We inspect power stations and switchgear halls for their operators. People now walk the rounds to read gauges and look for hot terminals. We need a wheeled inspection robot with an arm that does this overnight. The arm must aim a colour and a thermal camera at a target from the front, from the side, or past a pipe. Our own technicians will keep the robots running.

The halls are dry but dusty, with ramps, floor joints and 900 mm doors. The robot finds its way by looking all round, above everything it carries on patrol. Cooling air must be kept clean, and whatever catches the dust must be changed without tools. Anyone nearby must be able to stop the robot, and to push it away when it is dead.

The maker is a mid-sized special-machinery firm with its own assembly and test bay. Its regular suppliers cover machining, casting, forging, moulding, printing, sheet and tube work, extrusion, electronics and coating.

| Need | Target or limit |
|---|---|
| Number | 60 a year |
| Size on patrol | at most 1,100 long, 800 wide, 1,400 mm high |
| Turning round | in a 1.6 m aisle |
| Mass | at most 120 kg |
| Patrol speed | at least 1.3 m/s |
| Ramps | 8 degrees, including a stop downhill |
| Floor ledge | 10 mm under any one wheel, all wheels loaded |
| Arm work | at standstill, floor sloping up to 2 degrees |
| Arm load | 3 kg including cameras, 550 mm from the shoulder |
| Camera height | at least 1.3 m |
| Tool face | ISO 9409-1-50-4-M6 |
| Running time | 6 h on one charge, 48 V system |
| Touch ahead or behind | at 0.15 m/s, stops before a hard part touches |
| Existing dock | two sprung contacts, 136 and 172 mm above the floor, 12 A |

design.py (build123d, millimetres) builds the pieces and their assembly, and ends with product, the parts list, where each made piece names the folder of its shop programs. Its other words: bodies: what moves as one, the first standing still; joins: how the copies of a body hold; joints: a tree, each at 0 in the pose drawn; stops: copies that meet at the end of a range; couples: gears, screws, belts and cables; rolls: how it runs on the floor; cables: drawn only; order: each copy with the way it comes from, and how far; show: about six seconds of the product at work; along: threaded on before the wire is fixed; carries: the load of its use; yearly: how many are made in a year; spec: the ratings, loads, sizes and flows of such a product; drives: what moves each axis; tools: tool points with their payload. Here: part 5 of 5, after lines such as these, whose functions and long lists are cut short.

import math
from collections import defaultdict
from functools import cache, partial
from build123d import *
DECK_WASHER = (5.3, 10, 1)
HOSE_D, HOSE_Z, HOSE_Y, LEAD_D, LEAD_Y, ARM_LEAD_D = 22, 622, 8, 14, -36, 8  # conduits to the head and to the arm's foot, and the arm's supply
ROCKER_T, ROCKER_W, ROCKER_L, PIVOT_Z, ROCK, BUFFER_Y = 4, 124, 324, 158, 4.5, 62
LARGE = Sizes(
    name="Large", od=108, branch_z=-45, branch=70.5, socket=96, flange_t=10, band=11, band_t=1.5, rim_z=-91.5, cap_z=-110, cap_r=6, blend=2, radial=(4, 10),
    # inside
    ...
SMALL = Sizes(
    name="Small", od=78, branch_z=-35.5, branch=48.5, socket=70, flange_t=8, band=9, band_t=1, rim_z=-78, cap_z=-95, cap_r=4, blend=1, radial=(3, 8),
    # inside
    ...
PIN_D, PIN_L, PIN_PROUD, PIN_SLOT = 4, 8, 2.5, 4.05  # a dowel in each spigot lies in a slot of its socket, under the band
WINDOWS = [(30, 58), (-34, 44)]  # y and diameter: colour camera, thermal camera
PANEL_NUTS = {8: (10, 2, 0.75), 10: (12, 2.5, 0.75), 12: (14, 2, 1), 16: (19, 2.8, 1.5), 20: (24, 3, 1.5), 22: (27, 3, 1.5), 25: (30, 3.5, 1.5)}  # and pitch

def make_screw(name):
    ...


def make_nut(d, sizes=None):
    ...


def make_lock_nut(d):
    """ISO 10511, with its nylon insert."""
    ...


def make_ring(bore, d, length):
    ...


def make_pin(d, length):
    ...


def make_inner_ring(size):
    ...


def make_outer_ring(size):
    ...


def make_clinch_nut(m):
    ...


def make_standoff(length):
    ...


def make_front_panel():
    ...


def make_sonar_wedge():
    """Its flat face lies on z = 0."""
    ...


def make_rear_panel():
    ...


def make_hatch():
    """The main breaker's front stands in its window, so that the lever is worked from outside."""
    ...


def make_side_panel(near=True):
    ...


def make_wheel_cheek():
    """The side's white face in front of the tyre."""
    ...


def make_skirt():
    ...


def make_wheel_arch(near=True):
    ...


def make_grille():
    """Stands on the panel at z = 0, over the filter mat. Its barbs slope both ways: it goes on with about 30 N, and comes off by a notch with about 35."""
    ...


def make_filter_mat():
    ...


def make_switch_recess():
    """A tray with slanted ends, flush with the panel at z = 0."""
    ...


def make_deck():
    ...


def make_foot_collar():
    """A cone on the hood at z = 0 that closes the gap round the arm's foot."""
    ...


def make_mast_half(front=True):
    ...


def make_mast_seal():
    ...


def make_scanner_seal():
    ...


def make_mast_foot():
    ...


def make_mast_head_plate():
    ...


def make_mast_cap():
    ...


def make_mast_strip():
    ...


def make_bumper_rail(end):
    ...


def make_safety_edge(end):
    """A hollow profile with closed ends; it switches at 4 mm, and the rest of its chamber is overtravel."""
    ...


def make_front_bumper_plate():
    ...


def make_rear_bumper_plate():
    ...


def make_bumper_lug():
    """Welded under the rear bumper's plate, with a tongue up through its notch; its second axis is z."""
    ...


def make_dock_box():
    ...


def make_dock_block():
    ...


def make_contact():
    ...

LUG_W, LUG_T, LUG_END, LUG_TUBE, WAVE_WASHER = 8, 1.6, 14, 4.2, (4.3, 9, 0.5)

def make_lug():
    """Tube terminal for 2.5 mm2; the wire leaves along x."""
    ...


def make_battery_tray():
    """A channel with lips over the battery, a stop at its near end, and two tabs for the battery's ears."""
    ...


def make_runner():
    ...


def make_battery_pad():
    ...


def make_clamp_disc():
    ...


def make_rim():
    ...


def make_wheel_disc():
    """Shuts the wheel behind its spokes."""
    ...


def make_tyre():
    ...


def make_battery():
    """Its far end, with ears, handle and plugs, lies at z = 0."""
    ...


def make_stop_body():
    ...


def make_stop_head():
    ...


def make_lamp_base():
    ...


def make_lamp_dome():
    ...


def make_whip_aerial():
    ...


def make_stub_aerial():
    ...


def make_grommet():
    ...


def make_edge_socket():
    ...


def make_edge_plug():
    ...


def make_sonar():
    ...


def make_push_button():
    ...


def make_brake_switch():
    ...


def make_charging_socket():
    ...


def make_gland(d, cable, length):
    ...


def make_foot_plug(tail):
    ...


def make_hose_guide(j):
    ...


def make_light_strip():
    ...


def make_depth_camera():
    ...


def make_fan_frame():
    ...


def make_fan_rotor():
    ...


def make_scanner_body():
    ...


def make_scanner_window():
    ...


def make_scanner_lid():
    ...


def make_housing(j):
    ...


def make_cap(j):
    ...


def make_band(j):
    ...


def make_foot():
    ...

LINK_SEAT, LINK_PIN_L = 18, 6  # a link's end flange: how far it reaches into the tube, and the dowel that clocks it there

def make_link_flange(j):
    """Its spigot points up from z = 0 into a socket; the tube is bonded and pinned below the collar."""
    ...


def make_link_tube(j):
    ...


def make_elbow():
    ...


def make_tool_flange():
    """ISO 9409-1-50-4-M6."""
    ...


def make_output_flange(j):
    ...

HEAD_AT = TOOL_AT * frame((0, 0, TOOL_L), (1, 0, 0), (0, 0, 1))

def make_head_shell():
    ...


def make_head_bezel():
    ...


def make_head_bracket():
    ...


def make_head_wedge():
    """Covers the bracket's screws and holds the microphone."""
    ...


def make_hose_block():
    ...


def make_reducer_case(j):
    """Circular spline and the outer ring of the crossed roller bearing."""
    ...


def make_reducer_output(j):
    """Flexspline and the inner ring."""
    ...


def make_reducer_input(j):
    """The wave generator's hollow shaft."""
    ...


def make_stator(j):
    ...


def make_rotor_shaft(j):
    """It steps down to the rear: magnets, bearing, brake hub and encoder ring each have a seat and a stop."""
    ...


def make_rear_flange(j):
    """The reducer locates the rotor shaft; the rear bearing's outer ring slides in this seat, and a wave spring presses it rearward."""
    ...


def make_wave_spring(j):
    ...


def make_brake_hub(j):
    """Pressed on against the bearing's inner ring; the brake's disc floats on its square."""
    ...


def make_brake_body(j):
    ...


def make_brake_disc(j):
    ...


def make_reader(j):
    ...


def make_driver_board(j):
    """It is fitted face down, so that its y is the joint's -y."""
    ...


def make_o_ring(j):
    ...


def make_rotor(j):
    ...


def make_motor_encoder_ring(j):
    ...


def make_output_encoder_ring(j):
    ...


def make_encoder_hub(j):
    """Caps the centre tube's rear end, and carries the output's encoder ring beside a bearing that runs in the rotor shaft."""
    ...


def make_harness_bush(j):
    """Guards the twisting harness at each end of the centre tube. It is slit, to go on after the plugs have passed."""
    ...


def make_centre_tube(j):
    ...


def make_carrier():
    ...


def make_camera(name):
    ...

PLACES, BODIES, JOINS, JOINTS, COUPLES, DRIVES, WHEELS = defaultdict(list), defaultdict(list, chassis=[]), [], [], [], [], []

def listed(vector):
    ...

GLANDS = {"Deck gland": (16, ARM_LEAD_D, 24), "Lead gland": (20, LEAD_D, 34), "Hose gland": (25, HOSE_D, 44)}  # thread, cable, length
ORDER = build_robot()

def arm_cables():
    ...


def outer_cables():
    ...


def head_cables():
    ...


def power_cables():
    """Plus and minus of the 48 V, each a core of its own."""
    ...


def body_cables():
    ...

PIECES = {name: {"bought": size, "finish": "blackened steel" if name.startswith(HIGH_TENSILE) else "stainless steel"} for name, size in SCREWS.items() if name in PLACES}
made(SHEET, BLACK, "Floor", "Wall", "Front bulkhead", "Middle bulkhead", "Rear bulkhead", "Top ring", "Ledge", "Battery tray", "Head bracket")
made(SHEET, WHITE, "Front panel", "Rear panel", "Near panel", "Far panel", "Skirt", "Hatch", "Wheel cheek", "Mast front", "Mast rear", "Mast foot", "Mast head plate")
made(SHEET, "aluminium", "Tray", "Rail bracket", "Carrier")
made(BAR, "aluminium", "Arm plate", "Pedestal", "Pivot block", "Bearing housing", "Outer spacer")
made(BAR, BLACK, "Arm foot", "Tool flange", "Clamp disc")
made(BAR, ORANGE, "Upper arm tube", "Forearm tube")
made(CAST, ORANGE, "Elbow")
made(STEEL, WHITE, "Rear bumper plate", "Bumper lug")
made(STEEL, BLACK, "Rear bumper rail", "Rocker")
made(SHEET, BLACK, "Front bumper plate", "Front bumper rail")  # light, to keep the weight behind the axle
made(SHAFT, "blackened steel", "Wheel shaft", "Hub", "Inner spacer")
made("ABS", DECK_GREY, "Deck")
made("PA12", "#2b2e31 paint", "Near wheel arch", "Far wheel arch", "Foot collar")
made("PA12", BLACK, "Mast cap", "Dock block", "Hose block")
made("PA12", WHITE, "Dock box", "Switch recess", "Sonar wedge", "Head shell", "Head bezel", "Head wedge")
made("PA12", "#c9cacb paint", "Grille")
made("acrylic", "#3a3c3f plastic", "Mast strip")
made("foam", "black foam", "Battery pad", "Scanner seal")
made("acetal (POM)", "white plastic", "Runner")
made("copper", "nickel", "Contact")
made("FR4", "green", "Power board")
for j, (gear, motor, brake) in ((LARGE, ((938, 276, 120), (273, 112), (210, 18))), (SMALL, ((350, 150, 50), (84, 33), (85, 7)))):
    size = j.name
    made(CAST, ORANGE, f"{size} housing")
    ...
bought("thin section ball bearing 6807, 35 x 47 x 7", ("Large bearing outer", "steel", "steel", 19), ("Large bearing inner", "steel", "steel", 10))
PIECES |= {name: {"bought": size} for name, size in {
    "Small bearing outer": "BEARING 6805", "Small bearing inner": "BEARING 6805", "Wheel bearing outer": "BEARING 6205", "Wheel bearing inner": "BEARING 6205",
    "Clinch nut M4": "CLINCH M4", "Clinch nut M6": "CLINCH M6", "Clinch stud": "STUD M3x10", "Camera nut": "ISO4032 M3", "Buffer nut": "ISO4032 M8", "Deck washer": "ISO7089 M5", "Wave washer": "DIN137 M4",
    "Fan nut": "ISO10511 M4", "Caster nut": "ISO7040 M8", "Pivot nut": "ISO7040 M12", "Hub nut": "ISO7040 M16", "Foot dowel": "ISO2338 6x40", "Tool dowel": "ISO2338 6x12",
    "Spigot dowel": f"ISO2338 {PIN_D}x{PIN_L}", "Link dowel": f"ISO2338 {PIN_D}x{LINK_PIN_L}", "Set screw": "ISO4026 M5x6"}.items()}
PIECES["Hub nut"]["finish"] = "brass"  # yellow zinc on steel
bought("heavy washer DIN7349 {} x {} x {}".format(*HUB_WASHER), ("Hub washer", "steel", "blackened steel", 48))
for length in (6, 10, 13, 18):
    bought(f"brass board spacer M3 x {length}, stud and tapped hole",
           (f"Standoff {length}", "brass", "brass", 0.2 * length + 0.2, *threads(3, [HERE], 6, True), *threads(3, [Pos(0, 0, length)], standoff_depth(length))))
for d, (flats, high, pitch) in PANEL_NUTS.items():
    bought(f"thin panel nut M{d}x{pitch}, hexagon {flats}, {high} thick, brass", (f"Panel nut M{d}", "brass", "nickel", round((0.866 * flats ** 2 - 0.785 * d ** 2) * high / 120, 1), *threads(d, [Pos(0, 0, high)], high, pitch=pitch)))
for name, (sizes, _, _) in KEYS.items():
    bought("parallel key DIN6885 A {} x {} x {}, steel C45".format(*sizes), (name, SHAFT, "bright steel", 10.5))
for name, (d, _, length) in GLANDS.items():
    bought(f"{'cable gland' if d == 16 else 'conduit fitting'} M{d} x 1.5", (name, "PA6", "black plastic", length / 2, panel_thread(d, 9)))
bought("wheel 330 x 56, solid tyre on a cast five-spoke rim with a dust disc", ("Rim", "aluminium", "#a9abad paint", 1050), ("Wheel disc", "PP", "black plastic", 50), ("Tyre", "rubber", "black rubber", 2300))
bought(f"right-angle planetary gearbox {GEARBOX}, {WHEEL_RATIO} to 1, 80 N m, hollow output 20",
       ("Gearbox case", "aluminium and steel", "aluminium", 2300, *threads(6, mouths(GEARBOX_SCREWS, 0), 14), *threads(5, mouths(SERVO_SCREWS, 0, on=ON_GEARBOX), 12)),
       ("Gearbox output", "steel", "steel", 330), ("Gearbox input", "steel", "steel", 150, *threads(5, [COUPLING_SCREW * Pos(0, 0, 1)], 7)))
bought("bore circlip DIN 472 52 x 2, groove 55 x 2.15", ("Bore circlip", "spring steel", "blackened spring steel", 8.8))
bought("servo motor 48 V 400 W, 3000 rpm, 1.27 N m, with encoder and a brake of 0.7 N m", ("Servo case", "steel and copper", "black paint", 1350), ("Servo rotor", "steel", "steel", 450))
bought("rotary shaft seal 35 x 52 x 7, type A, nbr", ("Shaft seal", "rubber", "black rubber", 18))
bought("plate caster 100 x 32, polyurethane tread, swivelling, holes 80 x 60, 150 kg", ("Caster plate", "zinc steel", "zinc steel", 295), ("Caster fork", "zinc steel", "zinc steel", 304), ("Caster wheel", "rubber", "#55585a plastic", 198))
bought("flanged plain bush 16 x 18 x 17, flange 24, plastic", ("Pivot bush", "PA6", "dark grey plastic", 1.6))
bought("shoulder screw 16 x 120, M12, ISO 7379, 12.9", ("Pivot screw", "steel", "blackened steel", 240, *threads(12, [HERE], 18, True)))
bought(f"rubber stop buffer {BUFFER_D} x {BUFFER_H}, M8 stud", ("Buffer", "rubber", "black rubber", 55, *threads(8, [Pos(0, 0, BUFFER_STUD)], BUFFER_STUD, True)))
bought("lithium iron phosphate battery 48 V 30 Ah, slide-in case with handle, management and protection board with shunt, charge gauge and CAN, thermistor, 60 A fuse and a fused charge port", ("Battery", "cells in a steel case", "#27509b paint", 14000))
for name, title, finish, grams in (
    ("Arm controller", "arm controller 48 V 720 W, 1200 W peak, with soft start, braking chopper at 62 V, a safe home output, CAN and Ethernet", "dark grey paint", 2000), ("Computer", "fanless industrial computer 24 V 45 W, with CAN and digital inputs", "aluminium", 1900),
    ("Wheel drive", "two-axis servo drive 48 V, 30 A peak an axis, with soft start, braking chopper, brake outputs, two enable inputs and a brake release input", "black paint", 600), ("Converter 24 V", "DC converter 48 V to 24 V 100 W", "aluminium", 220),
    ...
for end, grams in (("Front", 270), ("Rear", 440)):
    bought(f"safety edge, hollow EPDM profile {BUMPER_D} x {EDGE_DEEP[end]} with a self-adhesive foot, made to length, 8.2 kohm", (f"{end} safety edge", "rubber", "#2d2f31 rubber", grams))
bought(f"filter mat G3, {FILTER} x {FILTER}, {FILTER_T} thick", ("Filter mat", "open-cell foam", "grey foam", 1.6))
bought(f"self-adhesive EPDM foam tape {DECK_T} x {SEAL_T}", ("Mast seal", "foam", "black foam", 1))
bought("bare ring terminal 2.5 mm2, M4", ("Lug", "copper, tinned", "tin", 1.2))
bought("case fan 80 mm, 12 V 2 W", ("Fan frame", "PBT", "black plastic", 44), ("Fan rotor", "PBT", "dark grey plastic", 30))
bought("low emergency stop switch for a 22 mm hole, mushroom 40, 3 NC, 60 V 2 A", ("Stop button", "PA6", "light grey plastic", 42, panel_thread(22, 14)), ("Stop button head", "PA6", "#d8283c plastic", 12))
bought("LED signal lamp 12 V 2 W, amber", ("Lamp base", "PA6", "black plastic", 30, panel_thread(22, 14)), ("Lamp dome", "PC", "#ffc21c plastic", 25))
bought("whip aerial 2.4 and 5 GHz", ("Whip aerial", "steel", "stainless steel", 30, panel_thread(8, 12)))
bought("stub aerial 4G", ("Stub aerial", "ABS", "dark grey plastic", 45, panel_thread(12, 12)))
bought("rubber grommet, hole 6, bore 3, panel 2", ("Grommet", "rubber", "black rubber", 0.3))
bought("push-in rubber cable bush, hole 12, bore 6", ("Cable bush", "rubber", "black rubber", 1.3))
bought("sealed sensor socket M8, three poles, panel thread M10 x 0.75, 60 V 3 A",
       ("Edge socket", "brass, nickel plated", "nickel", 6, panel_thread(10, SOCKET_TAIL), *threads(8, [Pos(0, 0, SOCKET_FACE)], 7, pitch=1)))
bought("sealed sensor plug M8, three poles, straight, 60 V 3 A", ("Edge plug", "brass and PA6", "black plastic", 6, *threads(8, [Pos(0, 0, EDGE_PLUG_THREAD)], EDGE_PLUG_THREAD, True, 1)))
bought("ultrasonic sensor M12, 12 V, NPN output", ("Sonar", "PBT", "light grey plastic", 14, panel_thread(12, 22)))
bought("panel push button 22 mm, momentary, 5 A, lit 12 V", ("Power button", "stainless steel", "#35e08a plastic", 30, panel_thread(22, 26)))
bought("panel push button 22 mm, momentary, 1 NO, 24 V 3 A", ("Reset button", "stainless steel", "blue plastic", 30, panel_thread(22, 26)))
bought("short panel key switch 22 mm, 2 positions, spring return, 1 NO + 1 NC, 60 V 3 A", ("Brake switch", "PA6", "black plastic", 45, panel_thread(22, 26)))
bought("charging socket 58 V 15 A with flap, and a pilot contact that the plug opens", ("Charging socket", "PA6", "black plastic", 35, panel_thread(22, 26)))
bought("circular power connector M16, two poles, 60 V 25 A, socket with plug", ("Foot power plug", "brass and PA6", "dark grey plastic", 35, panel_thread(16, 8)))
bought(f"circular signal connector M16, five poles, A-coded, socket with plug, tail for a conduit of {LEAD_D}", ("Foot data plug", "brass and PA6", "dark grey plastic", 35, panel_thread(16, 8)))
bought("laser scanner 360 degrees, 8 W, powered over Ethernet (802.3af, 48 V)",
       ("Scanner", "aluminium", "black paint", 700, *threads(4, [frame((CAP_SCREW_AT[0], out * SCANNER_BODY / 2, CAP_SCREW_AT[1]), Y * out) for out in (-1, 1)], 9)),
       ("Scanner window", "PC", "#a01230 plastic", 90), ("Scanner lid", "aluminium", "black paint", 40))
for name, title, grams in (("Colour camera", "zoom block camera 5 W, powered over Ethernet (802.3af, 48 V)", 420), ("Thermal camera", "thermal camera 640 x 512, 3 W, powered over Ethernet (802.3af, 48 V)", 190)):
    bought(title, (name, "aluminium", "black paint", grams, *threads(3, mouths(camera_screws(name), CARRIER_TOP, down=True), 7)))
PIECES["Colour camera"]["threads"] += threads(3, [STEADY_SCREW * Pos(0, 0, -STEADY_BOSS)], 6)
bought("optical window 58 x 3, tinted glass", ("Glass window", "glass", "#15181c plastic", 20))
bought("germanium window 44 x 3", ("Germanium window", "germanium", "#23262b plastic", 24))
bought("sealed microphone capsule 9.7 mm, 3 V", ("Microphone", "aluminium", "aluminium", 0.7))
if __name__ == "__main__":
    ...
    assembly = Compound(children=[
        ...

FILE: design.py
        *[at * make_foot() for at in PLACES["Arm foot"]],  # Arm foot
        *[at * make_screw("Foot bolt") for at in PLACES["Foot bolt"]],  # Foot bolt
        *[at * make_wheel_cheek() for at in PLACES["Wheel cheek"]],  # Wheel cheek
        *[at * make_screw("Panel screw") for at in PLACES["Panel screw"]],  # Panel screw
        *[at * make_rim() for at in PLACES["Rim"]],  # Rim
        *[at * make_wheel_disc() for at in PLACES["Wheel disc"]],  # Wheel disc
        *[at * make_tyre() for at in PLACES["Tyre"]],  # Tyre
        *[at * make_clamp_disc() for at in PLACES["Clamp disc"]],  # Clamp disc
        *[at * make_screw("Wheel screw") for at in PLACES["Wheel screw"]],  # Wheel screw
        *[at * make_deck() for at in PLACES["Deck"]],  # Deck
        *[at * make_lamp_base() for at in PLACES["Lamp base"]],  # Lamp base
        *[at * make_lamp_dome() for at in PLACES["Lamp dome"]],  # Lamp dome
        *[at * make_nut(22, PANEL_NUTS[22]) for at in PLACES["Panel nut M22"]],  # Panel nut M22
        *[at * make_stop_body() for at in PLACES["Stop button"]],  # Stop button
        *[at * make_stop_head() for at in PLACES["Stop button head"]],  # Stop button head
        *[at * make_whip_aerial() for at in PLACES["Whip aerial"]],  # Whip aerial
        *[at * make_nut(8, PANEL_NUTS[8]) for at in PLACES["Panel nut M8"]],  # Panel nut M8
        *[at * make_stub_aerial() for at in PLACES["Stub aerial"]],  # Stub aerial
        *[at * make_nut(12, PANEL_NUTS[12]) for at in PLACES["Panel nut M12"]],  # Panel nut M12
        *[at * make_gland(*GLANDS["Deck gland"]) for at in PLACES["Deck gland"]],  # Deck gland
        *[at * make_nut(16, PANEL_NUTS[16]) for at in PLACES["Panel nut M16"]],  # Panel nut M16
        *[at * make_light_strip() for at in PLACES["Light strip"]],  # Light strip
        *[at * make_ring(*DECK_WASHER) for at in PLACES["Deck washer"]],  # Deck washer
        *[at * make_screw("Deck screw") for at in PLACES["Deck screw"]],  # Deck screw
        *[at * make_mast_foot() for at in PLACES["Mast foot"]],  # Mast foot
        *[at * make_mast_half() for at in PLACES["Mast front"]],  # Mast front
        *[at * make_mast_head_plate() for at in PLACES["Mast head plate"]],  # Mast head plate
        *[at * make_mast_half(False) for at in PLACES["Mast rear"]],  # Mast rear
        *[at * make_gland(*GLANDS["Lead gland"]) for at in PLACES["Lead gland"]],  # Lead gland
        *[at * make_nut(20, PANEL_NUTS[20]) for at in PLACES["Panel nut M20"]],  # Panel nut M20
        *[at * make_gland(*GLANDS["Hose gland"]) for at in PLACES["Hose gland"]],  # Hose gland
        *[at * make_nut(25, PANEL_NUTS[25]) for at in PLACES["Panel nut M25"]],  # Panel nut M25
        *[at * make_mast_strip() for at in PLACES["Mast strip"]],  # Mast strip
        *[at * make_mast_seal() for at in PLACES["Mast seal"]],  # Mast seal
        *[at * make_screw("Mast bolt") for at in PLACES["Mast bolt"]],  # Mast bolt
        *[at * make_scanner_body() for at in PLACES["Scanner"]],  # Scanner
        *[at * make_scanner_window() for at in PLACES["Scanner window"]],  # Scanner window
        *[at * make_scanner_lid() for at in PLACES["Scanner lid"]],  # Scanner lid
        *[at * make_screw("Scanner screw") for at in PLACES["Scanner screw"]],  # Scanner screw
        *[at * make_scanner_seal() for at in PLACES["Scanner seal"]],  # Scanner seal
        *[at * make_mast_cap() for at in PLACES["Mast cap"]],  # Mast cap
        *[at * make_screw("Mast cap screw") for at in PLACES["Mast cap screw"]],  # Mast cap screw
        *[at * make_foot_collar() for at in PLACES["Foot collar"]],  # Foot collar
        *[at * make_foot_plug(ARM_LEAD_D) for at in PLACES["Foot power plug"]],  # Foot power plug
        *[at * make_foot_plug(LEAD_D) for at in PLACES["Foot data plug"]],  # Foot data plug
        *[at * make_housing(LARGE) for at in PLACES["Large housing"]],  # Large housing
        *[at * make_rear_flange(LARGE) for at in PLACES["Large rear flange"]],  # Large rear flange
        *[at * make_wave_spring(LARGE) for at in PLACES["Large wave spring"]],  # Large wave spring
        *[at * make_outer_ring(LARGE.bearing) for at in PLACES["Large bearing outer"]],  # Large bearing outer
        *[at * make_inner_ring(LARGE.bearing) for at in PLACES["Large bearing inner"]],  # Large bearing inner
        *[at * make_screw("Large rear screw") for at in PLACES["Large rear screw"]],  # Large rear screw
        *[at * make_stator(LARGE) for at in PLACES["Large stator"]],  # Large stator
        *[at * make_reducer_case(LARGE) for at in PLACES["Large reducer case"]],  # Large reducer case
        *[at * make_reducer_output(LARGE) for at in PLACES["Large reducer output"]],  # Large reducer output
        *[at * make_reducer_input(LARGE) for at in PLACES["Large reducer input"]],  # Large reducer input
        *[at * make_rotor_shaft(LARGE) for at in PLACES["Large rotor shaft"]],  # Large rotor shaft
        *[at * make_screw("Large input screw") for at in PLACES["Large input screw"]],  # Large input screw
        *[at * make_rotor(LARGE) for at in PLACES["Large rotor"]],  # Large rotor
        *[at * make_screw("Reducer screw") for at in PLACES["Reducer screw"]],  # Reducer screw
        *[at * make_output_flange(LARGE) for at in PLACES["Large output flange"]],  # Large output flange
        *[at * make_centre_tube(LARGE) for at in PLACES["Large centre tube"]],  # Large centre tube
        *[at * make_encoder_hub(LARGE) for at in PLACES["Large encoder hub"]],  # Large encoder hub
        *[at * make_outer_ring(LARGE.tube_bearing) for at in PLACES["Large tube bearing outer"]],  # Large tube bearing outer

        *[at * make_inner_ring(LARGE.tube_bearing) for at in PLACES["Large tube bearing inner"]],  # Large tube bearing inner
        *[at * make_o_ring(LARGE) for at in PLACES["Large O-ring"]],  # Large O-ring
        *[at * make_screw("Large output screw") for at in PLACES["Large output screw"]],  # Large output screw
        *[at * make_brake_hub(LARGE) for at in PLACES["Large brake hub"]],  # Large brake hub
        *[at * make_brake_body(LARGE) for at in PLACES["Large brake"]],  # Large brake
        *[at * make_brake_disc(LARGE) for at in PLACES["Large brake disc"]],  # Large brake disc
        *[at * make_standoff(18) for at in PLACES["Standoff 18"]],  # Standoff 18
        *[at * make_motor_encoder_ring(LARGE) for at in PLACES["Large motor encoder ring"]],  # Large motor encoder ring
        *[at * make_output_encoder_ring(LARGE) for at in PLACES["Large output encoder ring"]],  # Large output encoder ring
        *[at * make_harness_bush(LARGE) for at in PLACES["Large harness bush"]],  # Large harness bush
        *[at * make_reader(LARGE) for at in PLACES["Large encoder reader"]],  # Large encoder reader
        *[at * make_standoff(6) for at in PLACES["Standoff 6"]],  # Standoff 6
        *[at * make_driver_board(LARGE) for at in PLACES["Large driver board"]],  # Large driver board
        *[at * make_cap(LARGE) for at in PLACES["Large cap"]],  # Large cap
        *[at * make_screw("Joint cap screw") for at in PLACES["Joint cap screw"]],  # Joint cap screw
        *[at * make_housing(SMALL) for at in PLACES["Small housing"]],  # Small housing
        *[at * make_rear_flange(SMALL) for at in PLACES["Small rear flange"]],  # Small rear flange
        *[at * make_wave_spring(SMALL) for at in PLACES["Small wave spring"]],  # Small wave spring
        *[at * make_outer_ring(SMALL.bearing) for at in PLACES["Small bearing outer"]],  # Small bearing outer
        *[at * make_inner_ring(SMALL.bearing) for at in PLACES["Small bearing inner"]],  # Small bearing inner
        *[at * make_screw("Small rear screw") for at in PLACES["Small rear screw"]],  # Small rear screw
        *[at * make_stator(SMALL) for at in PLACES["Small stator"]],  # Small stator
        *[at * make_reducer_case(SMALL) for at in PLACES["Small reducer case"]],  # Small reducer case
        *[at * make_reducer_output(SMALL) for at in PLACES["Small reducer output"]],  # Small reducer output
        *[at * make_reducer_input(SMALL) for at in PLACES["Small reducer input"]],  # Small reducer input
        *[at * make_rotor_shaft(SMALL) for at in PLACES["Small rotor shaft"]],  # Small rotor shaft
        *[at * make_screw("Small input screw") for at in PLACES["Small input screw"]],  # Small input screw
        *[at * make_rotor(SMALL) for at in PLACES["Small rotor"]],  # Small rotor
        *[at * make_output_flange(SMALL) for at in PLACES["Small output flange"]],  # Small output flange
        *[at * make_centre_tube(SMALL) for at in PLACES["Small centre tube"]],  # Small centre tube
        *[at * make_encoder_hub(SMALL) for at in PLACES["Small encoder hub"]],  # Small encoder hub
        *[at * make_outer_ring(SMALL.tube_bearing) for at in PLACES["Small tube bearing outer"]],  # Small tube bearing outer
        *[at * make_inner_ring(SMALL.tube_bearing) for at in PLACES["Small tube bearing inner"]],  # Small tube bearing inner
        *[at * make_o_ring(SMALL) for at in PLACES["Small O-ring"]],  # Small O-ring
        *[at * make_screw("Small output screw") for at in PLACES["Small output screw"]],  # Small output screw
        *[at * make_brake_hub(SMALL) for at in PLACES["Small brake hub"]],  # Small brake hub
        *[at * make_brake_body(SMALL) for at in PLACES["Small brake"]],  # Small brake
        *[at * make_brake_disc(SMALL) for at in PLACES["Small brake disc"]],  # Small brake disc
        *[at * make_standoff(13) for at in PLACES["Standoff 13"]],  # Standoff 13
        *[at * make_motor_encoder_ring(SMALL) for at in PLACES["Small motor encoder ring"]],  # Small motor encoder ring
        *[at * make_output_encoder_ring(SMALL) for at in PLACES["Small output encoder ring"]],  # Small output encoder ring
        *[at * make_harness_bush(SMALL) for at in PLACES["Small harness bush"]],  # Small harness bush
        *[at * make_reader(SMALL) for at in PLACES["Small encoder reader"]],  # Small encoder reader
        *[at * make_driver_board(SMALL) for at in PLACES["Small driver board"]],  # Small driver board
        *[at * make_cap(SMALL) for at in PLACES["Small cap"]],  # Small cap
        *[at * make_screw("Large socket screw") for at in PLACES["Large socket screw"]],  # Large socket screw
        *[at * make_band(LARGE) for at in PLACES["Large band"]],  # Large band
        *[at * make_link_tube(LARGE) for at in PLACES["Upper arm tube"]],  # Upper arm tube
        *[at * make_hose_guide(LARGE) for at in PLACES["Large hose guide"]],  # Large hose guide
        *[at * make_screw("Guide screw") for at in PLACES["Guide screw"]],  # Guide screw
        *[at * make_link_flange(LARGE) for at in PLACES["Large link flange"]],  # Large link flange
        *[at * make_pin(PIN_D, LINK_PIN_L) for at in PLACES["Link dowel"]],  # Link dowel
        *[at * make_pin(PIN_D, PIN_L) for at in PLACES["Spigot dowel"]],  # Spigot dowel
        *[at * make_elbow() for at in PLACES["Elbow"]],  # Elbow
        *[at * make_link_tube(SMALL) for at in PLACES["Forearm tube"]],  # Forearm tube
        *[at * make_hose_guide(SMALL) for at in PLACES["Small hose guide"]],  # Small hose guide
        *[at * make_link_flange(SMALL) for at in PLACES["Small link flange"]],  # Small link flange
        *[at * make_screw("Small socket screw") for at in PLACES["Small socket screw"]],  # Small socket screw
        *[at * make_band(SMALL) for at in PLACES["Small band"]],  # Small band
        *[at * make_tool_flange() for at in PLACES["Tool flange"]],  # Tool flange
        *[at * make_head_shell() for at in PLACES["Head shell"]],  # Head shell
        *[at * make_carrier() for at in PLACES["Carrier"]],  # Carrier
        *[at * make_camera("Colour camera") for at in PLACES["Colour camera"]],  # Colour camera
        *[at * make_screw("Camera screw") for at in PLACES["Camera screw"]],  # Camera screw
        *[at * make_camera("Thermal camera") for at in PLACES["Thermal camera"]],  # Thermal camera
        *[at * make_screw("Steady screw") for at in PLACES["Steady screw"]],  # Steady screw
        *[at * make_hose_block() for at in PLACES["Hose block"]],  # Hose block
        *[at * make_screw("Head screw") for at in PLACES["Head screw"]],  # Head screw
        *[at * make_head_bezel() for at in PLACES["Head bezel"]],  # Head bezel
        *[at * make_ring(0, WINDOWS[0][1], 3) for at in PLACES["Glass window"]],  # Glass window
        *[at * make_ring(0, WINDOWS[1][1], 3) for at in PLACES["Germanium window"]],  # Germanium window
        *[at * make_screw("Bezel screw") for at in PLACES["Bezel screw"]],  # Bezel screw
        *[at * make_pin(6, 12) for at in PLACES["Tool dowel"]],  # Tool dowel
        *[at * make_head_bracket() for at in PLACES["Head bracket"]],  # Head bracket
        *[at * make_screw("Tool screw") for at in PLACES["Tool screw"]],  # Tool screw
        *[at * make_head_wedge() for at in PLACES["Head wedge"]],  # Head wedge
        *[at * make_ring(0, 9.7, 4.5) for at in PLACES["Microphone"]],  # Microphone
        *[at * make_front_panel() for at in PLACES["Front panel"]],  # Front panel
        *[at * make_clinch_nut(4) for at in PLACES["Clinch nut M4"]],  # Clinch nut M4
        *[at * make_pin(3, 10) for at in PLACES["Clinch stud"]],  # Clinch stud
        *[at * make_depth_camera() for at in PLACES["Depth camera"]],  # Depth camera
        *[at * make_nut(3) for at in PLACES["Camera nut"]],  # Camera nut
        *[at * make_sonar() for at in PLACES["Sonar"]],  # Sonar
        *[at * make_sonar_wedge() for at in PLACES["Sonar wedge"]],  # Sonar wedge
        *[at * make_front_bumper_plate() for at in PLACES["Front bumper plate"]],  # Front bumper plate
        *[at * make_bumper_rail("Front") for at in PLACES["Front bumper rail"]],  # Front bumper rail
        *[at * make_safety_edge("Front") for at in PLACES["Front safety edge"]],  # Front safety edge
        *[at * make_screw("Bumper screw") for at in PLACES["Bumper screw"]],  # Bumper screw
        *[at * make_dock_block() for at in PLACES["Dock block"]],  # Dock block
        *[at * make_contact() for at in PLACES["Contact"]],  # Contact
        *[at * make_lug() for at in PLACES["Lug"]],  # Lug
        *[at * make_ring(*WAVE_WASHER) for at in PLACES["Wave washer"]],  # Wave washer
        *[at * make_screw("Lug screw") for at in PLACES["Lug screw"]],  # Lug screw
        *[at * make_skirt() for at in PLACES["Skirt"]],  # Skirt
        *[at * make_grommet() for at in PLACES["Grommet"]],  # Grommet
        *[at * make_dock_box() for at in PLACES["Dock box"]],  # Dock box
        *[at * make_screw("Plastic screw") for at in PLACES["Plastic screw"]],  # Plastic screw
        *[at * make_screw("Dock block screw") for at in PLACES["Dock block screw"]],  # Dock block screw
        *[at * make_rear_panel() for at in PLACES["Rear panel"]],  # Rear panel
        *[at * make_edge_socket() for at in PLACES["Edge socket"]],  # Edge socket
        *[at * make_nut(10, PANEL_NUTS[10]) for at in PLACES["Panel nut M10"]],  # Panel nut M10
        *[at * make_push_button() for at in PLACES["Reset button"]],  # Reset button
        *[at * make_brake_switch() for at in PLACES["Brake switch"]],  # Brake switch
        *[at * make_side_panel() for at in PLACES["Near panel"]],  # Near panel
        *[at * make_wheel_arch() for at in PLACES["Near wheel arch"]],  # Near wheel arch
        *[at * make_fan_frame() for at in PLACES["Fan frame"]],  # Fan frame
        *[at * make_fan_rotor() for at in PLACES["Fan rotor"]],  # Fan rotor
        *[at * make_filter_mat() for at in PLACES["Filter mat"]],  # Filter mat
        *[at * make_grille() for at in PLACES["Grille"]],  # Grille
        *[at * make_screw("Fan screw") for at in PLACES["Fan screw"]],  # Fan screw
        *[at * make_lock_nut(4) for at in PLACES["Fan nut"]],  # Fan nut
        *[at * make_switch_recess() for at in PLACES["Switch recess"]],  # Switch recess
        *[at * make_charging_socket() for at in PLACES["Charging socket"]],  # Charging socket
        *[at * make_push_button() for at in PLACES["Power button"]],  # Power button
        *[at * make_side_panel(False) for at in PLACES["Far panel"]],  # Far panel
        *[at * make_wheel_arch(False) for at in PLACES["Far wheel arch"]],  # Far wheel arch
        *[at * make_rear_bumper_plate() for at in PLACES["Rear bumper plate"]],  # Rear bumper plate
        *[at * make_bumper_lug() for at in PLACES["Bumper lug"]],  # Bumper lug
        *[at * make_bumper_rail("Rear") for at in PLACES["Rear bumper rail"]],  # Rear bumper rail
        *[at * make_safety_edge("Rear") for at in PLACES["Rear safety edge"]],  # Rear safety edge
        *[at * make_edge_plug() for at in PLACES["Edge plug"]],  # Edge plug
        *[at * make_hatch() for at in PLACES["Hatch"]],  # Hatch
        *[at * make_battery_tray() for at in PLACES["Battery tray"]],  # Battery tray
        *[at * make_battery() for at in PLACES["Battery"]],  # Battery
        *[at * make_battery_pad() for at in PLACES["Battery pad"]],  # Battery pad
        *[at * make_runner() for at in PLACES["Runner"]],  # Runner
        *[at * make_screw("Runner screw") for at in PLACES["Runner screw"]],  # Runner screw
        *[at * make_screw("Battery screw") for at in PLACES["Battery screw"]],  # Battery screw
    ])

product = {
    "name": "Wheeled inspection robot with arm",
    "yearly": 60,
    "pieces": PIECES,
    "bodies": dict(BODIES),
    "joins": JOINS,  # welds: TIG in aluminium, MAG in steel
    # Each arm joint turns 175 degrees either way from its own zero. The controller keeps the arm off body and mast and the hose slack,
    # and holds J6 within 85 degrees while this head is on, whose tail reaches back over the wrist.
    "joints": JOINTS,
    "stops": [{"joint": "rocker", "at": side * ROCK, "between": ["Rocker-1", f"Buffer-{k}"]} for k, side in ((1, -1), (2, 1))],
    "couples": COUPLES,
    # The mass centre lies 178 behind the axle and 402 high, or 100 and 407 with 3 kg at full forward reach: on the level the casters lift at 4.3 or 2.4 m/s2.
    # The robot drives only with the arm folded: the arm controller's safe home output enables the wheel drive, and the arm unfolds only with the wheel brakes closed.
    # It slows to 0.2 m/s while sonars or depth camera see anything within 1 m. A stop then takes 22 mm: 4 to switch, 8 in the 40 ms of the relays, 10 on the ramp.
    # The front safety edge gives 28 mm before anything hard is reached, the rear one 29.
    # On a ramp it starts uphill, and stops when backing down, at 0.7 m/s2 at most; backing down it stays under 0.5 m/s, and goes at 0.15 near anything.
    # J2 at full reach holds 48 N m with the head, under the reducer's rated 52. With 3 kg it holds 60, under the 64 that the reducer may carry on average,
    # and 67 with the head on top of these 3 kg. The driver limits the motor to 11 A, which gives the reducer's peak of 107.
    "drives": DRIVES,
    "tools": [{"on": "Tool flange-1", "at": listed(HEAD_AT.position), "payload_kg": 3}],
    "rolls": {"along": [-1, 0, 0], "wheels": WHEELS},
    # 48 V, 40 A: battery, main breaker (6 mm2), then fuse block and minus block. The frame carries no current, and needs no earth at 48 V.
    #   Fuse 25 A: wheel drive (20 A, 4 mm2). Fuse 16 A: arm controller (15 A, 25 A for seconds, 2.5 mm2). Each has one pole of both contactors in series.
    #   Fuse 7.5 A: power board (1.5 mm2). Fuse 2 A: the key switch in the tail, then both stop buttons' third contacts, then the wheel drive's brake release input.
    #   The robot can be pushed only while the key is held against its spring and both stop buttons are out; the key's NC contact then holds the safety relay open.
    #   Dock contacts and charging socket (12 A, 2.5 mm2) go each through its own diode to the battery's charge port, so neither is live from the other or from the battery.
    #   The diodes tell the computer which input is live, and the battery tells it its charge by CAN. A plug in the charging socket opens the wheel drive's enable input.
    # On and off: the power button latches the power board's main switch, which feeds all of the following; when it is off the contactors are open.
    # 24 V, 4 A: converter, fused on the power board; computer, safety relay, edge evaluator and the contactors' coils.
    # 12 V, 5 A: converter, fused on the power board; the network switch, which powers scanner, router and the head's two cameras over Ethernet (48 V, 22 W), each by a cable of its own.
    # 12 V, 1 A: made on the power board; two fans, lamp, light strips, four sonars and the power button each have their plug there. CAN to the computer.
    # Wheels: one hybrid cable a servo from the wheel drive carries phases, brake and encoder; the braking resistor hangs on the drive.
    # Arm: 48 V by the grey cable and CAN by the black one to the coded plugs in the foot, then from board to board through the centre tubes (1.5 mm2, XT30).
    #   Each driver board has plugs for its motor (MR30, 15 A, 30 A peak; large motor 8.2 A, 11 A peak; small 3.4 A, 6.5 A peak), its brake (JST PH, 24 V by pulses)
    #   and its encoder reader; it has DC link capacitors, a surge diode and a two-way current amplifier. A switch on the board of J6 ends the CAN bus.
    #   The controller shares its 1200 W peak among the joints. Its chopper, on the arm's side of the contactors, sends what they return to the arm's braking resistor (384 W at 62 V).
    # Stop: both safety edges, the rear one by a plug in the tail, go to the edge evaluator, whose two contacts lie in series with both stop buttons' in the safety relay's two channels.
    #   The relay tells wheel drive and arm controller to brake, each by a lead of its own, and drops both contactors after 0.8 s; all eight brakes then close.
    #   It closes again only on the reset button in the tail.
    # Depth camera: USB to the computer. Microphone: to the colour camera. Aerials: to the router.
    "cables": [*outer_cables(), *arm_cables(), *head_cables(), *power_cables(), *body_cables()],
    "order": ORDER,
    "show": [
        {"move": {"roll": 400}, "seconds": 1.2},
        {"move": {"J2": 85, "J3": -65, "J4": 20}, "seconds": 1.3},
        {"move": {"J1": 40, "J5": 60, "J6": 15}, "seconds": 1},
        {"move": {"J1": -40, "J5": -120, "J6": -15}, "seconds": 1.4},
        {"move": {"J1": 0, "J5": 0, "J6": 0}, "seconds": 0.9},
        {"move": {"J2": 0, "J3": 0, "J4": 0}, "seconds": 1},
    ],
    "carries": [{"on": ["Tool flange-1"], "newtons": 30}],
    "spec": {
        "grams": 100000,
        "volts": 48, "run_hours": 6,  # 1300 Wh of the battery's 1440, at 215 W on patrol
        "mates": [["Tool flange-1", "PCD 50"]],
    },
}
